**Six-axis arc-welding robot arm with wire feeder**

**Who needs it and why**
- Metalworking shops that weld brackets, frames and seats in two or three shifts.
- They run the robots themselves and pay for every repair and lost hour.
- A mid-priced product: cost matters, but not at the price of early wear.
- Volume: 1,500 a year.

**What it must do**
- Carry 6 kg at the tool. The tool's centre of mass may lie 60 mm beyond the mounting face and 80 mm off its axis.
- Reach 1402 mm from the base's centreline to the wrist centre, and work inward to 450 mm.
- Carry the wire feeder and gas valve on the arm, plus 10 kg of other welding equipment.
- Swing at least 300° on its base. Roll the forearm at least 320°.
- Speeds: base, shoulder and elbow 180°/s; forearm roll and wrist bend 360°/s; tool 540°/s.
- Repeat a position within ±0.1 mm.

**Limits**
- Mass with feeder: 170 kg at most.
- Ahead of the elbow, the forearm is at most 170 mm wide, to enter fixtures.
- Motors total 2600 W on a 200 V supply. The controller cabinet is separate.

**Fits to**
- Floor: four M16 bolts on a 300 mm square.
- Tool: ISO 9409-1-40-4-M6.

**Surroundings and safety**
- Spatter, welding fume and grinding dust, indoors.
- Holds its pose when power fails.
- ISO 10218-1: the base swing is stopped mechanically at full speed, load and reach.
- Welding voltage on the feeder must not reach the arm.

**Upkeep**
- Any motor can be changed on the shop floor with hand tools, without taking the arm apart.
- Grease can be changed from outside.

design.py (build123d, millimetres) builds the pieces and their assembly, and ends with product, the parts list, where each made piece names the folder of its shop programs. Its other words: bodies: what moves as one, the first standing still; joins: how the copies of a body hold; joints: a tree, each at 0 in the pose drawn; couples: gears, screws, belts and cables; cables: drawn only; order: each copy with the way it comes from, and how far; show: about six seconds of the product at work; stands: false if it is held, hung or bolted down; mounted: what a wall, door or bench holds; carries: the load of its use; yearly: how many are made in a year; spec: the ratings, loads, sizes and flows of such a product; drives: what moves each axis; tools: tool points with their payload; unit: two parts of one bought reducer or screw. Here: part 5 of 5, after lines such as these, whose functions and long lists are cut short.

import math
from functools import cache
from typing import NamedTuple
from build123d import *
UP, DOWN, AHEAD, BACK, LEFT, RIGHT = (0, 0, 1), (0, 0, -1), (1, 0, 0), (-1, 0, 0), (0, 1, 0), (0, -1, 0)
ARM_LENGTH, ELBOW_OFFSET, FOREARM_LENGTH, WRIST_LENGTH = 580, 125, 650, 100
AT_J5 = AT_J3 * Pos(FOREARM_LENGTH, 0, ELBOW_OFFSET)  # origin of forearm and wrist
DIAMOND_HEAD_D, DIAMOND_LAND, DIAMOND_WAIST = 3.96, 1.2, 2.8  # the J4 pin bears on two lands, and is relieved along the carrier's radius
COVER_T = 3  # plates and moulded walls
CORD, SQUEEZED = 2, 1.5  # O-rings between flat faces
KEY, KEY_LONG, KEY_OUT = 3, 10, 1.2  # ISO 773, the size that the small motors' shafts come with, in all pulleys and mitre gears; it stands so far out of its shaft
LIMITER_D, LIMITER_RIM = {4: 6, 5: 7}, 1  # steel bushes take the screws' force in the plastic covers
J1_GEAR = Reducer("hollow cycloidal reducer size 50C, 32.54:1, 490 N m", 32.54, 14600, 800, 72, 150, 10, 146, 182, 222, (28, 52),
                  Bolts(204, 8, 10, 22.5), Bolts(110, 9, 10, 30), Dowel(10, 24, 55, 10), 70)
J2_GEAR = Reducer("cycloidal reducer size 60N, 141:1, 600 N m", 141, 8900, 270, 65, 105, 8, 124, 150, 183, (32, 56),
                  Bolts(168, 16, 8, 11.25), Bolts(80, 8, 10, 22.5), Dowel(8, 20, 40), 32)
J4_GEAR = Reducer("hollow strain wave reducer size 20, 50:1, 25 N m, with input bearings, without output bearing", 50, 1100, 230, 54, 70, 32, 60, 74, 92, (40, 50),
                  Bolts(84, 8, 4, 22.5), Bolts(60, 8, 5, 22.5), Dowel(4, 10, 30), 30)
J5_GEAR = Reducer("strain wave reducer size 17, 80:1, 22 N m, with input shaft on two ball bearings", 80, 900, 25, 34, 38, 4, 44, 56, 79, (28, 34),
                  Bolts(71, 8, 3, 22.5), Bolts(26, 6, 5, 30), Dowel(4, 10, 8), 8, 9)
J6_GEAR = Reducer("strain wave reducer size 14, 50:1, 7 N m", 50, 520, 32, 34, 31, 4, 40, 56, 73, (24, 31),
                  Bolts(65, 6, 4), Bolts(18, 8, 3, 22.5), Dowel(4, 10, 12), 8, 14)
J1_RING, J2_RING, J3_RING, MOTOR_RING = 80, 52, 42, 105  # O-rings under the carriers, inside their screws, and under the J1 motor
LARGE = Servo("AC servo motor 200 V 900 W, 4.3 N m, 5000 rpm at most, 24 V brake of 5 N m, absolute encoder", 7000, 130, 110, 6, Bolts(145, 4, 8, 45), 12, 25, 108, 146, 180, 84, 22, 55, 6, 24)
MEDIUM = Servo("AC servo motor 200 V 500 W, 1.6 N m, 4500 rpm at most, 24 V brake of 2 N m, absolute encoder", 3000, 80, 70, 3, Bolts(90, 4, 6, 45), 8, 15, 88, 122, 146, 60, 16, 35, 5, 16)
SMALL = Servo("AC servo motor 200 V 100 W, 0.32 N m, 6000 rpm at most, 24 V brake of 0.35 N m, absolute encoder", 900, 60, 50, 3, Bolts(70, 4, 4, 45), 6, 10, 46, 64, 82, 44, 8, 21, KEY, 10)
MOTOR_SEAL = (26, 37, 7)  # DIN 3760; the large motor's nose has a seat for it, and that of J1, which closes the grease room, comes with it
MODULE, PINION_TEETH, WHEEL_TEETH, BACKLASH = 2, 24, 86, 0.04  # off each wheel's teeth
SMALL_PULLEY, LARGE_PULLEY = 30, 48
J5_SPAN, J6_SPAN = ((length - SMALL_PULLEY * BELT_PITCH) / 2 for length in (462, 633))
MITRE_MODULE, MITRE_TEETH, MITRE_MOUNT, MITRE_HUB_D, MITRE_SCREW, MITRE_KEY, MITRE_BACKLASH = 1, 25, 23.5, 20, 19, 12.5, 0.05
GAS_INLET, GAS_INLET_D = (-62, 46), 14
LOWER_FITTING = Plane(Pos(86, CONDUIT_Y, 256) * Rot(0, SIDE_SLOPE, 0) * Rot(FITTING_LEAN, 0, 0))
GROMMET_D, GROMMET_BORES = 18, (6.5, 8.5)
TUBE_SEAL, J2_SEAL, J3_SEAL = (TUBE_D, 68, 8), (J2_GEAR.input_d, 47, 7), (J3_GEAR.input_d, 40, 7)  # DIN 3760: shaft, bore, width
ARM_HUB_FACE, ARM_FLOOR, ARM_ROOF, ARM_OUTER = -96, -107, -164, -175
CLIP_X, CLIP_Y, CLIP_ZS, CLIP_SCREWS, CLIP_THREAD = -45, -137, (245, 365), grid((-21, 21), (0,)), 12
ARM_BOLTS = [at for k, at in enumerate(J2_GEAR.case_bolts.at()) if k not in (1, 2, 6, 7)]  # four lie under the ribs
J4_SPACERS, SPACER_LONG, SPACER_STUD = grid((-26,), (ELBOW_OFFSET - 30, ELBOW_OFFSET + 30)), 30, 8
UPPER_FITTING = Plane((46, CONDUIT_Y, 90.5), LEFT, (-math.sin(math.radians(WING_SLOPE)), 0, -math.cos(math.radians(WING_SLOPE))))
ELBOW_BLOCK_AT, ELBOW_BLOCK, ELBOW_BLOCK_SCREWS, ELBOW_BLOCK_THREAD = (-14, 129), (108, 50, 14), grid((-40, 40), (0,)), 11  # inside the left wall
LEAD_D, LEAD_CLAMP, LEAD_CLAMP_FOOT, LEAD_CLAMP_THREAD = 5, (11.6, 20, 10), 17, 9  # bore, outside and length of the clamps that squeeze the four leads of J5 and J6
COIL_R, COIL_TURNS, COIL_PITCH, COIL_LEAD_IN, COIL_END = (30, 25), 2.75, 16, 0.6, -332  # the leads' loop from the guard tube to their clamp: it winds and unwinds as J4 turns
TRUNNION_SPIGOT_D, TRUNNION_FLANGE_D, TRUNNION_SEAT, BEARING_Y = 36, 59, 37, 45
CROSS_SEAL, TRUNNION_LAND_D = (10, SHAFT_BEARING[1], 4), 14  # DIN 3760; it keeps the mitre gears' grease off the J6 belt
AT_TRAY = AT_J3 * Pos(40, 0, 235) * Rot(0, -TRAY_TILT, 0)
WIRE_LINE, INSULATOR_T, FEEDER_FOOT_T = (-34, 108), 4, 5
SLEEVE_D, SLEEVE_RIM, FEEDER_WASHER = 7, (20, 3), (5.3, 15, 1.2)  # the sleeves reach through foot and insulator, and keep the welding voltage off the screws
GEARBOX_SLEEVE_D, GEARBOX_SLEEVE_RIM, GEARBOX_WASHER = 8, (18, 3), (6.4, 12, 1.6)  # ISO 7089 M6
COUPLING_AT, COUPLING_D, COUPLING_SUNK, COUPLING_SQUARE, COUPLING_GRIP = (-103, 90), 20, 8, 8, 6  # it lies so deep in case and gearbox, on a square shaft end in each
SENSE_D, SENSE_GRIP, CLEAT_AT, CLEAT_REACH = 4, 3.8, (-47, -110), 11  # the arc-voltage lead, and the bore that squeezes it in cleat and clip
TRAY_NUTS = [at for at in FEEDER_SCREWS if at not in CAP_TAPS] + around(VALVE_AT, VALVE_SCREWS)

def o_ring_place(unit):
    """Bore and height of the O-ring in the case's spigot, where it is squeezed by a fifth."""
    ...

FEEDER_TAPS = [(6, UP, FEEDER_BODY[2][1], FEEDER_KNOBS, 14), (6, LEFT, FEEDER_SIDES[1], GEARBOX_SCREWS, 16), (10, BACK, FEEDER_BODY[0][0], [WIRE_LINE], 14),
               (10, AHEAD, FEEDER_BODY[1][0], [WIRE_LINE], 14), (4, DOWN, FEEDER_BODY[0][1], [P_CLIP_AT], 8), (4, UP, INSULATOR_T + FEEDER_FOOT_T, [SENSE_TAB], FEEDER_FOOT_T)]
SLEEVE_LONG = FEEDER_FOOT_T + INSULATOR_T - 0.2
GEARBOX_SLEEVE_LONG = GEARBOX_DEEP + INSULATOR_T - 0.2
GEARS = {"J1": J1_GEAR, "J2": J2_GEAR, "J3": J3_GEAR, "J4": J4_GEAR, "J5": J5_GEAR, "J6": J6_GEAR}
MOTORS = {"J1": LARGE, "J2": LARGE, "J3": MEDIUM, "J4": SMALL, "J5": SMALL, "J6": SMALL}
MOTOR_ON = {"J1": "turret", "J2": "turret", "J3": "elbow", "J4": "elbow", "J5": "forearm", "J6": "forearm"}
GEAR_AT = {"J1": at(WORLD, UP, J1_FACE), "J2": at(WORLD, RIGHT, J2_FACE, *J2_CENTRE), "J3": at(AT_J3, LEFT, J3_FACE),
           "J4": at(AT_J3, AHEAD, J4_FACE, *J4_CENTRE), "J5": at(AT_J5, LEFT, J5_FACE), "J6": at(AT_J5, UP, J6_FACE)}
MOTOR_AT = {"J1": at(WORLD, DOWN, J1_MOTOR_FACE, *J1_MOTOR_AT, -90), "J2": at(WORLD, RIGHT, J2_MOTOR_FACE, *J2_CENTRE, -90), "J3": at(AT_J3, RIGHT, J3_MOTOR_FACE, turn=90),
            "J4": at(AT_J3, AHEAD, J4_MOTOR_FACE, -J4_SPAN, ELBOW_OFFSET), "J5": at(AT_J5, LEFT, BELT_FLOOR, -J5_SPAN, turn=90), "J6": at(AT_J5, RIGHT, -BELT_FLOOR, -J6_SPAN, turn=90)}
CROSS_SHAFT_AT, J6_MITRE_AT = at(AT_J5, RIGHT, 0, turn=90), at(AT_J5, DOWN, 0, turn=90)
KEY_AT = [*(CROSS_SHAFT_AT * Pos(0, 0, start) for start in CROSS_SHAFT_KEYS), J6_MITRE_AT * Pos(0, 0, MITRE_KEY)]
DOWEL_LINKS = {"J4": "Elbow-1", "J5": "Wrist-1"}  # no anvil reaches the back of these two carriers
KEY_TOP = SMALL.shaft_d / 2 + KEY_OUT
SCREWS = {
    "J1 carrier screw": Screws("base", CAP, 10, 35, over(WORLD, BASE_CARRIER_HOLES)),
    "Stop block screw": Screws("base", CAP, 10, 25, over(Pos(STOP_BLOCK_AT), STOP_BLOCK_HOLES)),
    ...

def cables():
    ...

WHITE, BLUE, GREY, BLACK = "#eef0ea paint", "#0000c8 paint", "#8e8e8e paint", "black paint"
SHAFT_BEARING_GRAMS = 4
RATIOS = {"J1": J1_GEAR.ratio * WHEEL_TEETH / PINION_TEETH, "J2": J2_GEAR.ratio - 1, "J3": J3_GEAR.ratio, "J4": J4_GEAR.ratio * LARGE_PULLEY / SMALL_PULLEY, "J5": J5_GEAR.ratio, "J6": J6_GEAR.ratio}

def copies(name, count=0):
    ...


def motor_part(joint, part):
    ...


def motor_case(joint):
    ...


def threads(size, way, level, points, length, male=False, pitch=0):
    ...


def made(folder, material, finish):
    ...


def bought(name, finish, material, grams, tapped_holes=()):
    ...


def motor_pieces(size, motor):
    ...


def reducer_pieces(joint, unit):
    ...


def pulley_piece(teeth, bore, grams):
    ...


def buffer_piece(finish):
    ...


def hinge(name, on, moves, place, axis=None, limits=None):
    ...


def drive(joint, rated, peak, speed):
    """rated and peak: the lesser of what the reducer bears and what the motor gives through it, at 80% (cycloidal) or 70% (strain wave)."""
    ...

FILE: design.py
def put(names, way=None, travel=0):
    return {"put": [names] if isinstance(names, str) else names, **({"from": [round(w, 6) for w in way], "travel": travel} if way else {})}


def drive_in(name, travel=0):
    return put(copies(name), SCREWS[name].places[0].z_axis.direction, travel or SCREWS[name].length + 5)


def drive_each(name):
    """For screws that point different ways."""
    return [put(copy, place.z_axis.direction, SCREWS[name].length + 5) for copy, place in zip(copies(name), SCREWS[name].places)]


def group(name, *steps):
    return {"group": name, "steps": list(steps)}


def reducer(joint, *parts):
    return [f"{joint} {part}-1" for part in parts or ("case", "carrier", "input")]


def motor_group(joint, *steps):
    return group(f"{joint} motor", put([*motor_case(joint), motor_part(joint, "rotor")]), *steps)


def plate_motor(joint, plate_name, number, way):
    """A small motor on its plate, with its pulley."""
    return motor_group(joint, put(plate_name, way, 30), drive_in(f"{joint} motor screw"), put(f"Pulley-{number}", way, 20), drive_in(f"{joint} motor set screw"))


def belt_on(joint):
    # The endless belt is slipped over its pulleys with the motor's plate slid in, and then tensioned with a spring balance
    return {"put": [f"{joint} belt-1"], "in_place": "wound"}


TRAY_UP, TRAY_AHEAD = AT_TRAY.z_axis.direction, AT_TRAY.x_axis.direction
GROMMETS = {"Turret-1": copies("Small grommet", 2) + copies("Large grommet", 2), "Elbow-1": copies("Small grommet", 3)[2:] + copies("Large grommet", 5)[2:]}
FEEDER = ["Feeder-1", "Feeder motor-1", "Feeder knob-1", "Feeder knob-2", "Wire inlet-1", "Wire outlet-1", "Motor insulator-1", "Coupling-1",
          *copies("Gearbox sleeve", 3), *copies("Gearbox washer", 3), "P-clip-1", "Fuse holder-1"]
LID_LIMITERS, HOOD_LIMITERS, ELBOW_LIMITERS = copies("Large limiter", 4), copies("Large limiter", 10)[4:], copies("Small limiter", 6)
DOWELS = dict(zip(GEARS, ["Large dowel-1", *copies("Medium dowel", 2), "Diamond pin-1", *copies("Small dowel", 2)]))
SHAFT_BEARINGS = [[f"Shaft bearing {ring_}-{k}" for ring_ in ("inner", "outer")] for k in (1, 2, 3, 4)]
BODIES = {
    "base": ["Base-1"],
    "turret": ["Turret-1", "J1 case-1", "J1 O-ring-1", "J1 motor O-ring-1", "Tube seal-1", "J1 stop-1", *copies("J2 stop", 2), *motor_case("J1"), *motor_case("J2"), "J2 carrier-1", "J2 seal-1",
               "J2 carrier O-ring-1", "Battery board-1", "Battery-1", "Junction block-1", *GROMMETS["Turret-1"], "Conduit fitting-1", "Turret hood-1", "Side cover-1",
               "J1 motor seal-1", *HOOD_LIMITERS, DOWELS["J2"]],
    "J1 input": ["J1 input-1", "Centre gear-1"],
    "J1 rotor": ["Large rotor-1", "Pinion-1"],
    "J2 rotor": ["Large rotor-2", "J2 input-1", "Seal washer-1"],
    "lower arm": ["Lower arm-1", "Arm cover-1", "J2 case-1", "J2 O-ring-1", "J3 carrier-1", "J3 carrier O-ring-1", DOWELS["J3"], *copies("J3 carrier washer", 6), *copies("Conduit clip", 2), *copies("Bumper", 2),
                  *copies("J2 case washer", len(ARM_BOLTS))],
    "elbow": ["Elbow-1", "J3 case-1", "J3 O-ring-1", "J3 seal-1", *motor_case("J3"), *motor_case("J4"), "J4 carrier-1", "J4 motor plate-1", *copies("Spacer", 3), "Lead clamp-1", "J4 belt-1",
              DOWELS["J4"], "J4 bearing inner-1", "Bearing spacer-1", "Elbow cover-1", *ELBOW_LIMITERS, "Rear cover-1", "Elbow block-1", "Conduit fitting-2", *GROMMETS["Elbow-1"],
              "Riser foot-1", "Riser-1", "Riser cap-1", "Tray-1", *copies("Insulator", 2), *FEEDER, *copies("Feeder sleeve", 4), *copies("Feeder washer", 4),
              *copies("Tray nut", len(TRAY_NUTS)), "Gas valve-1", "Cleat-1"],
    "J3 rotor": ["Medium rotor-1", "J3 input-1", "Seal washer-2"],
    "J4 input": ["J4 input-1", "J4 pulley-1"],
    "J4 rotor": ["Small rotor-1", "Pulley-1"],
    "forearm": ["Forearm-1", "J4 case-1", "J4 bearing outer-1", "Clamp ring-1", "Guard tube-1", "J5 case-1", "Wrist bearing outer-1", *motor_case("J5"), *motor_case("J6"),
                "Lead clamp-2", *copies("Motor plate", 2), "J5 belt-1", "J6 belt-1", *copies("Belt cover", 2)],
    "J5 rotor": ["Small rotor-2", "Pulley-2"],
    "J6 rotor": ["Small rotor-3", "Pulley-3"],
    "J5 input": ["J5 input-1", "Pulley-4", *copies("J5 input bearing", 2)],
    "wrist": ["Wrist-1", "J5 carrier-1", DOWELS["J5"], "J6 case-1", "Trunnion-1", "Trunnion O-ring-1", "Cross shaft seal-1", "Wrist bearing inner-1", "Bearing sleeve-1", "Shim-1",
              *copies("Shaft bearing outer", 4)],
    "cross shaft": ["Cross shaft-1", "Pulley-5", "Mitre gear-1", *copies("Key", 2), *copies("Shaft bearing inner", 2)],
    "J6 input": ["J6 input-1", "Mitre gear-2", "Key-3", *copies("Shaft bearing inner", 4)[2:]],
    "flange": ["Tool flange-1", "J6 carrier-1", DOWELS["J6"]],
}

product = {
    "name": "Six-axis arc-welding robot with wire feeder",
    "yearly": 1500,
    "pieces": {
        "Base": made("base", "cast iron", BLUE),
        "Base lid": made("base_lid", "PC-ABS V0", "#0000c8 plastic"),
        "Socket plate": made("socket_plate", "mild steel S235", BLUE),
        "Cable tube": made("cable_tube", "steel C45", "steel"),
        "Stop block": made("stop_block", "alloy steel 42CrMo4", "blackened steel"),  # bought tempered to 30 HRC
        "J1 stop": made("stop_pin", "structural steel S355", "blackened steel"),  # normalised, and left soft so that it bends
        "Centre gear": made("centre_gear", "alloy steel 42CrMo4", "steel"),  # bought tempered to 30 HRC and hobbed last, so that no quench warps it
        "Pinion": made("pinion", "case-hardening steel 16MnCr5", "steel"),
        "Turret": made("turret", "ductile iron", WHITE),
        "Turret hood": made("turret_hood", "PC-ABS V0", "#eef0ea plastic"),
        "Side cover": made("side_cover", "aluminium 5052-H32", WHITE),
        "Battery board": made("battery_board", "FR4", "green"),
        "Lower arm": made("lower_arm", "aluminium A356", WHITE),
        "Arm cover": made("arm_cover", "aluminium 5052-H32", WHITE),
        "Elbow": made("elbow", "aluminium A356", WHITE),
        "Elbow cover": made("elbow_cover", "PC-ABS V0", "#eef0ea plastic"),
        "Rear cover": made("rear_cover", "mild steel S235", WHITE),
        "J4 motor plate": made("j4_motor_plate", "mild steel S235", "zinc steel"),
        "Forearm": made("forearm", "aluminium A356", WHITE),
        "Clamp ring": made("clamp_ring", "mild steel S235", "zinc steel"),
        "Bearing spacer": made("bearing_spacer", "steel C45", "steel"),
        "Guard tube": made("guard_tube", "acetal (POM)", "white plastic"),
        "Motor plate": made("motor_plate", "mild steel S235", "zinc steel"),
        "Belt cover": made("belt_cover", "aluminium A380", WHITE),
        "Wrist": made("wrist", "aluminium A356", WHITE),
        "Trunnion": made("trunnion", "steel C45", "steel"),
        "Cross shaft": made("cross_shaft", "hardened shaft steel", "steel"),
        "Bearing sleeve": made("bearing_sleeve", "steel C45", "steel"),
        "Shim": made("shim", "stainless steel 304", "steel"),
        "Tool flange": made("tool_flange", "steel C45", "blackened steel"),
        "Riser foot": made("riser_foot", "mild steel S235", WHITE),
        "Riser": made("riser", "mild steel S235", WHITE),
        "Riser cap": made("riser_cap", "mild steel S235", WHITE),
        "Tray": made("tray", "structural steel S355", GREY),
        "Insulator": made("insulator", "acetal (POM)", "#8e8e8e plastic"),
        "Motor insulator": made("motor_insulator", "acetal (POM)", "#8e8e8e plastic"),
        **{name: piece for joint, unit in GEARS.items() for name, piece in reducer_pieces(joint, unit).items()},
        **motor_pieces("Large", LARGE), **motor_pieces("Medium", MEDIUM), **motor_pieces("Small", SMALL),
        **{f"{joint} O-ring": {"bought": f"ORING {o_ring_place(GEARS[joint])[0]:g}x{CORD}"} for joint in ("J1", "J2", "J3")},
        **{f"{name} O-ring": {"bought": f"ORING {bore}x{CORD}"}
           for name, bore in (("J1 carrier", J1_RING), ("J2 carrier", J2_RING), ("J3 carrier", J3_RING), ("J1 motor", MOTOR_RING), ("Trunnion", TRUNNION_SPIGOT_D))},
        **{f"{size} dowel": {"bought": f"ISO2338 {unit.dowel.d}x{unit.dowel.length}"} for size, unit in (("Large", J1_GEAR), ("Medium", J2_GEAR), ("Small", J5_GEAR))},
        "Diamond pin": bought(f"diamond locating pin, hardened, shank {J4_GEAR.dowel.d} m6, head {DIAMOND_HEAD_D}, {J4_GEAR.dowel.length} long", "steel", "steel", 0.8),
        **{f"{name} limiter": bought(f"flanged compression limiter for M{size}, {LIMITER_D[size]} x {COVER_T}", "zinc steel", "steel", size / 6) for name, size in (("Large", 5), ("Small", 4))},
        "Key": bought(f"parallel key ISO 773 A {KEY} x {KEY} x {KEY_LONG}", "steel", "steel", 0.7),
        "J2 case washer": {"bought": "ISO7089 M8"},
        "J3 carrier washer": {"bought": "ISO7089 M10"},
        "J5 input bearing": bought(J5_GEAR.name, "steel", "steel", SHAFT_BEARING_GRAMS),
        "Seal washer": bought("bonded seal washer for M5, 10 x 1", "zinc steel", "steel", 0.5),
        **{name: bought("radial shaft seal DIN 3760 {}x{}x{}".format(*sizes), "black rubber", "rubber NBR", grams)
           for name, sizes, grams in (("Tube seal", TUBE_SEAL, 18), ("J1 motor seal", MOTOR_SEAL, 6), ("J2 seal", J2_SEAL, 10), ("J3 seal", J3_SEAL, 8), ("Cross shaft seal", CROSS_SEAL, 1))},
        **{f"J4 bearing {ring_}": bought("crossed-roller bearing RB7013 UU, 70 x 100 x 13, static tilting moment 1160 N m", "steel", "steel", grams) for ring_, grams in (("inner", 110), ("outer", 240))},
        **{f"Wrist bearing {ring_}": bought("ball bearing 6811-2RS, 55 x 72 x 9", "steel", "steel", 41) for ring_ in ("inner", "outer")},
        **{f"Shaft bearing {ring_}": bought("flanged ball bearing F688-2RS, 8 x 16 x 5", "steel", "steel", SHAFT_BEARING_GRAMS / 2) for ring_ in ("inner", "outer")},
        "Pulley": pulley_piece(SMALL_PULLEY, SMALL.shaft_d, 20),
        "J4 pulley": pulley_piece(LARGE_PULLEY, J4_GEAR.input_d, 35),
        **{f"{joint} belt": bought(f"HTD timing belt {length}-3M-6", "black rubber", "rubber CR", length / 70) for joint, length in (("J4", 243), ("J5", 462), ("J6", 633))},
        "Mitre gear": bought("hardened mitre gear, module 1, 25 teeth, bore 8 with keyway", "steel", "steel", 32, threads(4, AHEAD, MITRE_HUB_D / 2, [(0, MITRE_SCREW)], MITRE_HUB_D / 2 - KEY_TOP)),
        "Spacer": bought(f"hexagon standoff M5 x {SPACER_LONG}, male and female", "zinc steel", "steel", 12, threads(5, UP, 0, [(0, 0)], SPACER_STUD, True) + threads(5, UP, SPACER_LONG, [(0, 0)], 12)),
        "J2 stop": buffer_piece("#dcdcdc plastic"), "Bumper": buffer_piece("black rubber"),
        "Socket": bought("industrial connector size 10B, 42 contacts and earth, 250 V 10 A, keyed, with two levers and cable clamp", "#8e8e8e paint", "aluminium", 190),
        "Welding socket": bought("round bayonet connector size 20, 10 contacts, 250 V 13 A, keyed, with cable clamp", "#8e8e8e paint", "aluminium", 45),
        "Earth lug": bought("ring terminal M6 for 4 mm2 earth wire", "tin", "copper", 2),

        "Gas union": bought("bulkhead union for 8 mm hose, M14x1", "brass", "brass", 30, threads(GAS_INLET_D, UP, 0, [(0, 0)], 15, True, 1)),
        "Union nut": bought("lock nut M14x1", "brass", "brass", 7, threads(GAS_INLET_D, UP, 5, [(0, 0)], 5, pitch=1)),
        "Battery": bought("lithium battery pack 3.6 V 5.4 Ah, primary, with plug", "#303030 plastic", "plastic", 60),
        "Junction block": bought("connector block with nine keyed latching sockets, 250 V 20 A, power and encoder rows screened from each other", "#d8d2b8 plastic", "plastic", 170),
        "Elbow block": bought("connector block with ten keyed latching sockets, 250 V 20 A, power and encoder rows screened from each other", "#d8d2b8 plastic", "plastic", 120,
                              threads(4, DOWN, 0, ELBOW_BLOCK_SCREWS, ELBOW_BLOCK_THREAD)),
        **{f"{size} grommet": bought(f"slit cable grommet {GROMMET_D} x {bore}", "black rubber", "rubber CR", 3) for size, bore in zip(("Small", "Large"), GROMMET_BORES)},
        "Conduit fitting": bought("snap-in fitting for 42 mm corrugated conduit", "black plastic", "plastic", 12),
        "Conduit clip": bought("clip for 42 mm corrugated conduit, with two M5 inserts", "black plastic", "plastic", 18, threads(5, RIGHT, ARM_ROOF - CLIP_Y, CLIP_SCREWS, CLIP_THREAD)),
        "Lead clamp": bought("hinged cable clamp for 12 mm, rubber-lined, with M5 insert", "black plastic", "plastic", 5, threads(5, RIGHT, -LEAD_CLAMP_FOOT, [(0, 0)], LEAD_CLAMP_THREAD)),
        "Feeder": bought("four-roll wire drive for 0.8 to 1.6 mm wire, with gas way to its outlet", WHITE, "aluminium", 1900, [thread for tap in FEEDER_TAPS for thread in threads(*tap)]),
        "Feeder sleeve": bought(f"insulating shoulder bush for M5, {SLEEVE_D} x {SLEEVE_LONG:g}, rim {SLEEVE_RIM[0]}", "white plastic", "PA6-GF30", 1.4),
        "Feeder washer": bought("large washer ISO 7093 M5, 15 x 1.2", "zinc steel", "steel", 1.5),
        "Gearbox sleeve": bought(f"insulating shoulder bush for M6, {GEARBOX_SLEEVE_D} x {GEARBOX_SLEEVE_LONG:g}, rim {GEARBOX_SLEEVE_RIM[0]}", "white plastic", "PA6-GF30", 2.6),
        "Gearbox washer": {"bought": "ISO7089 M6"},
        "Coupling": bought(f"insulating shaft coupling {COUPLING_D} x {2 * COUPLING_SUNK + INSULATOR_T} for {COUPLING_SQUARE} mm square ends, 5 N m", "white plastic", "PA6-GF30", 7),
        "Fuse holder": bought("in-line fuse holder with M4 ring tongue and ceramic fuse 5 x 20, 1 A, 125 V DC", "black plastic", "plastic", 6),
        "P-clip": bought(f"nylon P-clip for {SENSE_D} mm, M4", "black plastic", "plastic", 0.6),
        "Tray nut": {"bought": "ISO7040 M5"},
        "Feeder motor": bought("worm gear motor 24 V 60 W with encoder and terminal box", BLACK, "steel", 2000),
        "Feeder knob": bought("pressure knob of the wire drive, M6", "#8e8e8e plastic", "plastic", 25, threads(6, UP, 0, [(0, 0)], 12, True)),
        "Wire inlet": bought("wire conduit coupling, M10", "black plastic", "plastic", 60, threads(10, UP, 0, [(0, 0)], 12, True)),
        "Wire outlet": bought("torch adaptor with wire guide, M10", "black plastic", "plastic", 70, threads(10, UP, 0, [(0, 0)], 12, True)),
        "Gas valve": bought("solenoid gas valve 24 V 6 W", GREY, "brass", 260),
        "Cleat": bought(f"cable cleat for {SENSE_D} mm", "#b4b4b4 plastic", "plastic", 14),
        **{name: {"bought": f"{s.standard} M{s.size}x{s.length}"} for name, s in SCREWS.items()},
    },
    "bodies": {body: members + [copy for name, s in SCREWS.items() if s.body == body for copy in copies(name)] for body, members in BODIES.items()},
    # The ball bearings' inner rings are tight on their journals and their outer rings slide; both rings of the J4 bearing are clamped by their faces:
    # the inner between the carrier's shoulder and the spacer, the outer between the barrel's shoulder and the clamp ring.
    "joins": [["Cable tube-1", "Base-1", "press"], ["Guard tube-1", "Forearm-1", "press"],
              ["Tube seal-1", "Turret-1", "press"], ["J1 motor seal-1", "Large stator-1", "press"], ["J2 seal-1", "Turret-1", "press"], ["J3 seal-1", "Elbow-1", "press"],
              ["Cross shaft seal-1", "Trunnion-1", "press"], ["Wrist bearing inner-1", "Trunnion-1", "press"],
              *[[inner, shaft, "press"] for (inner, _), shaft in zip(SHAFT_BEARINGS, ["Cross shaft-1"] * 2 + ["J6 input-1"] * 2)],
              *[[dowel, DOWEL_LINKS.get(joint, f"{joint} carrier-1"), "press"] for joint, dowel in DOWELS.items()],
              ["Conduit fitting-1", "Turret-1", "snap"], ["Conduit fitting-2", "Elbow-1", "snap"], *[[name, wall, "snap"] for wall, names in GROMMETS.items() for name in names],
              ["Riser-1", "Riser foot-1", "weld"], ["Riser cap-1", "Riser-1", "weld"]],
    "joints": [
        hinge("J1", "base", "turret", GEAR_AT["J1"], UP, [-170, 170]),
        hinge("J2", "turret", "lower arm", GEAR_AT["J2"], RIGHT, [-155, 90]),
        hinge("J3", "lower arm", "elbow", GEAR_AT["J3"], RIGHT, [-80, 100]),
        hinge("J4", "elbow", "forearm", GEAR_AT["J4"], AHEAD, [-180, 180]),
        hinge("J5", "forearm", "wrist", GEAR_AT["J5"], RIGHT, [-50, 230]),
        hinge("J6", "wrist", "flange", GEAR_AT["J6"], DOWN, [-360, 360]),
        hinge("J1 input", "turret", "J1 input", GEAR_AT["J1"]), hinge("J4 input", "elbow", "J4 input", GEAR_AT["J4"]),
        hinge("J5 input", "forearm", "J5 input", GEAR_AT["J5"]), hinge("J6 input", "wrist", "J6 input", GEAR_AT["J6"]),
        hinge("cross shaft", "wrist", "cross shaft", CROSS_SHAFT_AT),
        *[hinge(f"{joint} rotor", MOTOR_ON[joint], f"{joint} rotor", MOTOR_AT[joint]) for joint in MOTORS],
    ],
    # Each reducer's teeth and bearings are left undrawn, and so is the feeder's drive from its motor to its rolls
    "couples": [
        {"follows": "J1 input", "drive": "J1", "ratio": J1_GEAR.ratio, "between": ["J1 input-1", "J1 case-1"], "unit": True},
        {"follows": "J1 rotor", "drive": "J1 input", "ratio": WHEEL_TEETH / PINION_TEETH, "between": ["Pinion-1", "Centre gear-1"]},
        {"follows": "J2 rotor", "drive": "J2", "ratio": -RATIOS["J2"], "between": ["J2 input-1", "J2 case-1"], "unit": True},
        {"follows": "J3 rotor", "drive": "J3", "ratio": -RATIOS["J3"], "between": ["J3 input-1", "J3 case-1"], "unit": True},
        {"follows": "J4 input", "drive": "J4", "ratio": -J4_GEAR.ratio, "between": ["J4 input-1", "J4 case-1"], "unit": True},
        {"follows": "J4 rotor", "drive": "J4 input", "between": ["Pulley-1", "J4 pulley-1"], "belt": "J4 belt-1"},
        {"follows": "J5 input", "drive": "J5", "ratio": J5_GEAR.ratio, "between": ["J5 input-1", "J5 carrier-1"], "unit": True},
        {"follows": "J5 rotor", "drive": "J5 input", "between": ["Pulley-2", "Pulley-4"], "belt": "J5 belt-1"},
        {"follows": "J6 input", "drive": "J6", "ratio": J6_GEAR.ratio, "between": ["J6 input-1", "J6 carrier-1"], "unit": True},
        {"follows": "cross shaft", "drive": "J6 input", "ratio": 1, "between": ["Mitre gear-1", "Mitre gear-2"]},
        {"follows": "J6 rotor", "drive": "cross shaft", "between": ["Pulley-3", "Pulley-5"], "belt": "J6 belt-1"},
    ],
    "drives": [drive("J1", 400, 1200, 210), drive("J2", 480, 1440, 210), drive("J3", 154, 412, 210),
               drive("J4", 17.8, 53, 420), drive("J5", 17.8, 43, 420), {**drive("J6", 7, 23, 620), "with": "J5"}],
    "tools": [{"on": "Tool flange-1", "at": list((AT_J5 * Pos(0, 0, -WRIST_LENGTH)).position), "payload_kg": 6}],
    # Rails, all from the controller's cabinet, which is left out:
    #   motors    200 V three-phase from six servo amplifiers; peak 18 A on J1 and J2, 10 A on J3, 3 A on J4 to J6; socket 1, two contacts a phase for J1 to J3
    #   brakes    24 V 3 A from six brake outputs, in the motors' power leads; socket 1
    #   encoders  5 V 1 A and one serial pair each, to the amplifiers' encoder inputs; socket 2
    #   backup    3.6 V 0.2 mA from the battery through the fuse, resistor and diode of its board to the encoders' lines
    #   feeder    24 V 6 A from the welder's feed amplifier, with its encoder; gas valve 24 V 0.25 A from its gas output; arc voltage, fused 1 A at the
    #             feeder's case, to its sense input; by the welding socket and a cable of their own, which touches neither block. Motor and valve are insulated from that case
    #   earth     from socket 1 to the base's earth screw, and by a core of each power lead to its motor's frame
    #   gas       from the union through the valve to the feeder's outlet; the torch and its cable are left out
    # Screened robot cables with thin ETFE insulation, cores in mm2:
    #   power trunk 15    8 x 1.5 (J1, J2), 4 x 1 (J3), 12 x 0.3 (J4 to J6), 12 x 0.25 (brakes); the arm's power cable 13 has those of J3 to J6
    #   signal trunk 11   12 pairs of 0.2; the arm's signal cable 9 has 8 pairs and the backup pair
    #   welding cable 8   2 x 1 (motor), 2 x 0.5 (valve), 1 x 0.5 (arc voltage), 4 x 0.2 (encoder)
    # They bear 360 degrees of twist a metre. The trunks lie free for over 0.55 m between the clamps of socket and block, and J1 turns them by 170.
    # The leads of J5 and J6 lie free for 0.55 to 0.64 m between their clamps in elbow and forearm, and J4 turns them by 180: 325 degrees a metre at most.
    # The cabinet holds each rail's fuse or breaker. Its two-channel stop circuit opens the motors' contactors and the brakes' supply; the brakes then close.
    # A lead's slim plug passes the bare hole of its grommet; those of J5 and J6 pass the guard tube before their contacts are snapped into the plugs at the block.
    # The ties that hold the cables at the conduit's mouths aren't drawn
    "cables": cables(),
    # The harness is drawn in and plugged before each cover closes over it, and the covers are bedded in liquid gasket
    "order": [
        put("Base-1"), put("Cable tube-1", UP, 140), put("J1 carrier O-ring-1", UP, 130), put("Earth lug-1", UP, 120), drive_in("Earth screw", 125), drive_in("Drain plug"),
        put("Stop block-1", UP, 90), drive_in("Stop block screw", 100), put("Base lid-1", UP, 20), put(LID_LIMITERS, UP, 45), drive_in("Lid screw", 45),
        group("J1 reducer", put(reducer("J1")), put(DOWELS["J1"], DOWN, 20), put("J1 O-ring-1", UP, 30), put("Centre gear-1", UP, 20), drive_in("Centre gear screw")),
        group("turret", put("Turret-1"), put("Tube seal-1", DOWN, 60), put("@J1 reducer", DOWN, 60), drive_in("J1 case screw"), put("J1 stop-1", DOWN, 75), drive_in("Stop pin set screw")),
        put("@turret", UP, 130), drive_in("J1 carrier screw"),
        motor_group("J1", put("J1 motor seal-1", DOWN, 60), put("Pinion-1", DOWN, 50), drive_in("Pinion set screw")), put("J1 motor O-ring-1", UP, 20), put("@J1 motor", UP, 70), drive_in("J1 motor screw"),
        group("J2 reducer", put(reducer("J2", "case", "carrier")), put(DOWELS["J2"], LEFT, 20), put("J2 O-ring-1", RIGHT, 20)), put("J2 carrier O-ring-1", RIGHT, 60),
        put("@J2 reducer", RIGHT, 70), drive_in("J2 carrier screw"), put("J2 seal-1", LEFT, 30),
        motor_group("J2", put("J2 input-1", RIGHT, 60), put("Seal washer-1", RIGHT, 10), drive_in("J2 gear screw")), put("@J2 motor", LEFT, 90), drive_in("J2 motor screw"),
        *drive_each("Turret grease plug"), put("J2 stop-1", UP, 20), put("J2 stop-2", AHEAD, 20),
        {"put": ["Junction block-1"], "path": [[0, 0, 8], [0, 34, 0], [0, 0, 100]]}, put(["Battery board-1", "Battery-1"], UP, 110), drive_in("Board screw", 110), drive_in("Turret block screw", 110),
        put(GROMMETS["Turret-1"], LEFT, 15), put("Conduit fitting-1", LOWER_FITTING.z_dir, 35),
        put("Turret hood-1", UP, 20), put(HOOD_LIMITERS, UP, 10), drive_in("Hood screw"), put("Side cover-1", RIGHT, 20), drive_in("Side cover screw"),
        put("Lower arm-1", RIGHT, 30), put(copies("J2 case washer", len(ARM_BOLTS)), RIGHT, 80), drive_in("J2 case screw"), put("Bumper-1", AHEAD, 20), put("Bumper-2", BACK, 20),
        *({"put": [name], "path": [[0, 6, 0], [0, 0, 490 - z], [0, -80, 0]]} for name, z in zip(copies("Conduit clip", 2), CLIP_ZS)), drive_in("Clip screw"),
        put("Arm cover-1", RIGHT, 20), drive_in("Arm cover screw"),
        group("J3 reducer", put(reducer("J3", "case", "carrier")), put(DOWELS["J3"], RIGHT, 20), put("J3 O-ring-1", LEFT, 30)),
        motor_group("J3", put("J3 input-1", RIGHT, 40), put("Seal washer-2", RIGHT, 10), drive_in("J3 gear screw")),
        group("elbow", put("Elbow-1"), put(DOWELS["J4"], AHEAD, 15), put("@J3 reducer", RIGHT, 60), drive_in("J3 case screw"), put("J3 seal-1", LEFT, 30), put("@J3 motor", LEFT, 70), drive_in("J3 motor screw"),
              drive_in("Elbow grease plug"), put(GROMMETS["Elbow-1"], LEFT, 15), put("Conduit fitting-2", UPPER_FITTING.z_dir, 20)),
        put("J3 carrier O-ring-1", LEFT, 20), put("@elbow", LEFT, 130), put(copies("J3 carrier washer", 6), RIGHT, 50), drive_in("J3 carrier screw"), drive_in("Arm grease plug"),
        group("shaft and bearing", put("Cross shaft-1"), put(SHAFT_BEARINGS[0], LEFT, 25)),
        group("cross shaft", put("Trunnion-1"), put(["Wrist bearing inner-1", "Wrist bearing outer-1"], RIGHT, 15), put("Cross shaft seal-1", RIGHT, 15), put("@shaft and bearing", LEFT, 55),
              put(SHAFT_BEARINGS[1], RIGHT, 30), put(copies("Key", 2), KEY_AT[0].x_axis.direction, 10), put("Mitre gear-1", LEFT, 20), drive_in("Cross mitre set screw"),
              put("Trunnion O-ring-1", LEFT, 35)),
        group("J6 input", put("J6 input-1"), put(SHAFT_BEARINGS[3], UP, 45), put("Bearing sleeve-1", UP, 45), put(SHAFT_BEARINGS[2], UP, 25), put("Key-3", KEY_AT[2].x_axis.direction, 10),
              put("Mitre gear-2", UP, 20), drive_in("J6 mitre set screw"), put("Shim-1", UP, 40)),
        group("J6 reducer", put(reducer("J6", "case", "carrier")), put(DOWELS["J6"], DOWN, 12)),
        group("wrist", put("Wrist-1"), put(DOWELS["J5"], LEFT, 30), *drive_each("Wrist grease plug")),
        plate_motor("J5", "Motor plate-1", 2, LEFT), plate_motor("J6", "Motor plate-2", 3, RIGHT),
        group("forearm", put("Forearm-1"), put("Guard tube-1", BACK, 70), put(reducer("J4"), BACK, 120), drive_in("J4 case screw", 60),
              put(["J4 bearing inner-1", "J4 bearing outer-1"], BACK, 90), put("Clamp ring-1", BACK, 70), drive_in("Clamp ring screw"), put("Bearing spacer-1", BACK, 70),
              {"put": ["Lead clamp-2"], "path": [[0, 8, 0], [-J6_SPAN - COIL_END, 0, 0], [0, -70, 0]]}, drive_in("Forearm clamp screw"),
              put("@wrist", AHEAD, 100), put(reducer("J5") + copies("J5 input bearing", 2), LEFT, 45), drive_in("J5 case screw"), drive_in("J5 carrier screw"),
              put("@cross shaft", RIGHT, 60), drive_in("Trunnion screw"), put("@J6 input", DOWN, 90), drive_in("Sleeve screw", 55),
              put("@J6 reducer", DOWN, 50), drive_in("J6 case screw"), put("Tool flange-1", DOWN, 20), drive_in("Flange screw"),
              put("Pulley-4", LEFT, 20), drive_in("J5 input set screw"), put("Pulley-5", RIGHT, 20), drive_in("Cross shaft set screw"),
              put("@J5 motor", LEFT, 100), drive_in("J5 plate screw"), belt_on("J5"), put("@J6 motor", RIGHT, 100), drive_in("J6 plate screw"), belt_on("J6"),
              put("Belt cover-1", RIGHT, 25), drive_in("Right cover screw"), put("Belt cover-2", LEFT, 25), drive_in("Left cover screw")),
        put("@forearm", AHEAD, 70), drive_in("J4 carrier screw"), put("J4 pulley-1", BACK, 240), drive_in("J4 input set screw"),
        plate_motor("J4", "J4 motor plate-1", 1, AHEAD), put(copies("Spacer", 2), BACK, 250), put("@J4 motor", Vector(0, -8, 1).normalized(), 160), drive_in("J4 plate screw"), belt_on("J4"),
        group("lead clamp", put("Lead clamp-1"), put("Spacer-3", LEFT, 12)), {"put": ["@lead clamp"], "path": [[0, -20, 0], [-200, 0, 0]]}, drive_in("Elbow clamp screw"),
        {"put": ["Elbow block-1"], "path": [[0, -22, 0], [-140, 0, 0]]}, drive_in("Elbow block screw"), put("Rear cover-1", BACK, 20), drive_in("Rear cover screw"),
        put("Elbow cover-1", RIGHT, 20), put(ELBOW_LIMITERS, RIGHT, 15), drive_in("Elbow cover screw"),
        group("riser", put("Riser foot-1"), put("Riser-1", UP, 20), put("Riser cap-1", UP, 20)), put("@riser", UP, 20), drive_in("Riser screw"),
        put("Tray-1", TRAY_UP, 40), drive_in("Tray screw"), put(copies("Insulator", 2), TRAY_UP, 20), put("Gas valve-1", TRAY_UP, 20), drive_in("Valve screw"),
        put("Cleat-1", TRAY_UP, 20), drive_in("Cleat screw"), group("feeder", put("Feeder-1"), put("P-clip-1", -TRAY_UP, 12), drive_in("P-clip screw")),
        put("@feeder", TRAY_UP, 40), put(copies("Feeder sleeve", 4), TRAY_UP, 12), put(copies("Feeder washer", 4), TRAY_UP, 5),
        drive_in("Feeder screw"), put(copies("Tray nut", 2), -TRAY_UP, 70), put(copies("Tray nut", len(TRAY_NUTS))[2:], -TRAY_UP, 12), put(copies("Feeder knob", 2), TRAY_UP, 20),
        put("Wire inlet-1", -TRAY_AHEAD, 20), put("Wire outlet-1", TRAY_AHEAD, 20), put("Fuse holder-1", TRAY_UP, 20), drive_in("Fuse holder screw"),
        put("Coupling-1", LEFT, 20), put("Motor insulator-1", LEFT, 20), put("Feeder motor-1", LEFT, 20), put(copies("Gearbox sleeve", 3), LEFT, 70), put(copies("Gearbox washer", 3), LEFT, 5),
        drive_in("Gearbox screw"),
        group("socket plate", put("Socket plate-1"), put([*copies("Socket", 2), "Welding socket-1"], BACK, 45), drive_in("Socket screw"), put("Gas union-1", BACK, 30), put("Union nut-1", AHEAD, 20)),
        put("@socket plate", BACK, 45), drive_in("Socket plate screw"),
    ],
    "show": [{"move": {"J1": -40, "J2": -32, "J3": 8, "J4": 35, "J5": 50, "J6": -90}, "seconds": 1.3},
             {"move": {"J2": -44, "J3": 8}, "seconds": 0.6},
             {"move": {"J1": 0, "J2": -30, "J3": -16, "J4": 0, "J5": 70, "J6": 90}, "seconds": 1.2, "steady": True},
             {"move": {"J1": 40, "J2": -44, "J3": 8, "J4": -35, "J5": 50, "J6": 280}, "seconds": 1.2, "steady": True},
             {"move": {"J2": -20, "J3": 25, "J5": 110}, "seconds": 0.6},
             {"move": {"J1": 0, "J2": 0, "J3": 0, "J4": 0, "J5": 0, "J6": 0}, "seconds": 1.3}],
    "carries": [{"on": ["Tool flange-1"], "newtons": 59}, {"on": ["Tray-1"], "newtons": 98}],
    "stands": False,
    "mounted": ["Base-1"],
    "spec": {"grams": 152000, "volts": 200, "watts": 2600, "mates": [["Tool flange-1", "PCD 40"], ["Base-1", "holes 300"]]},
}
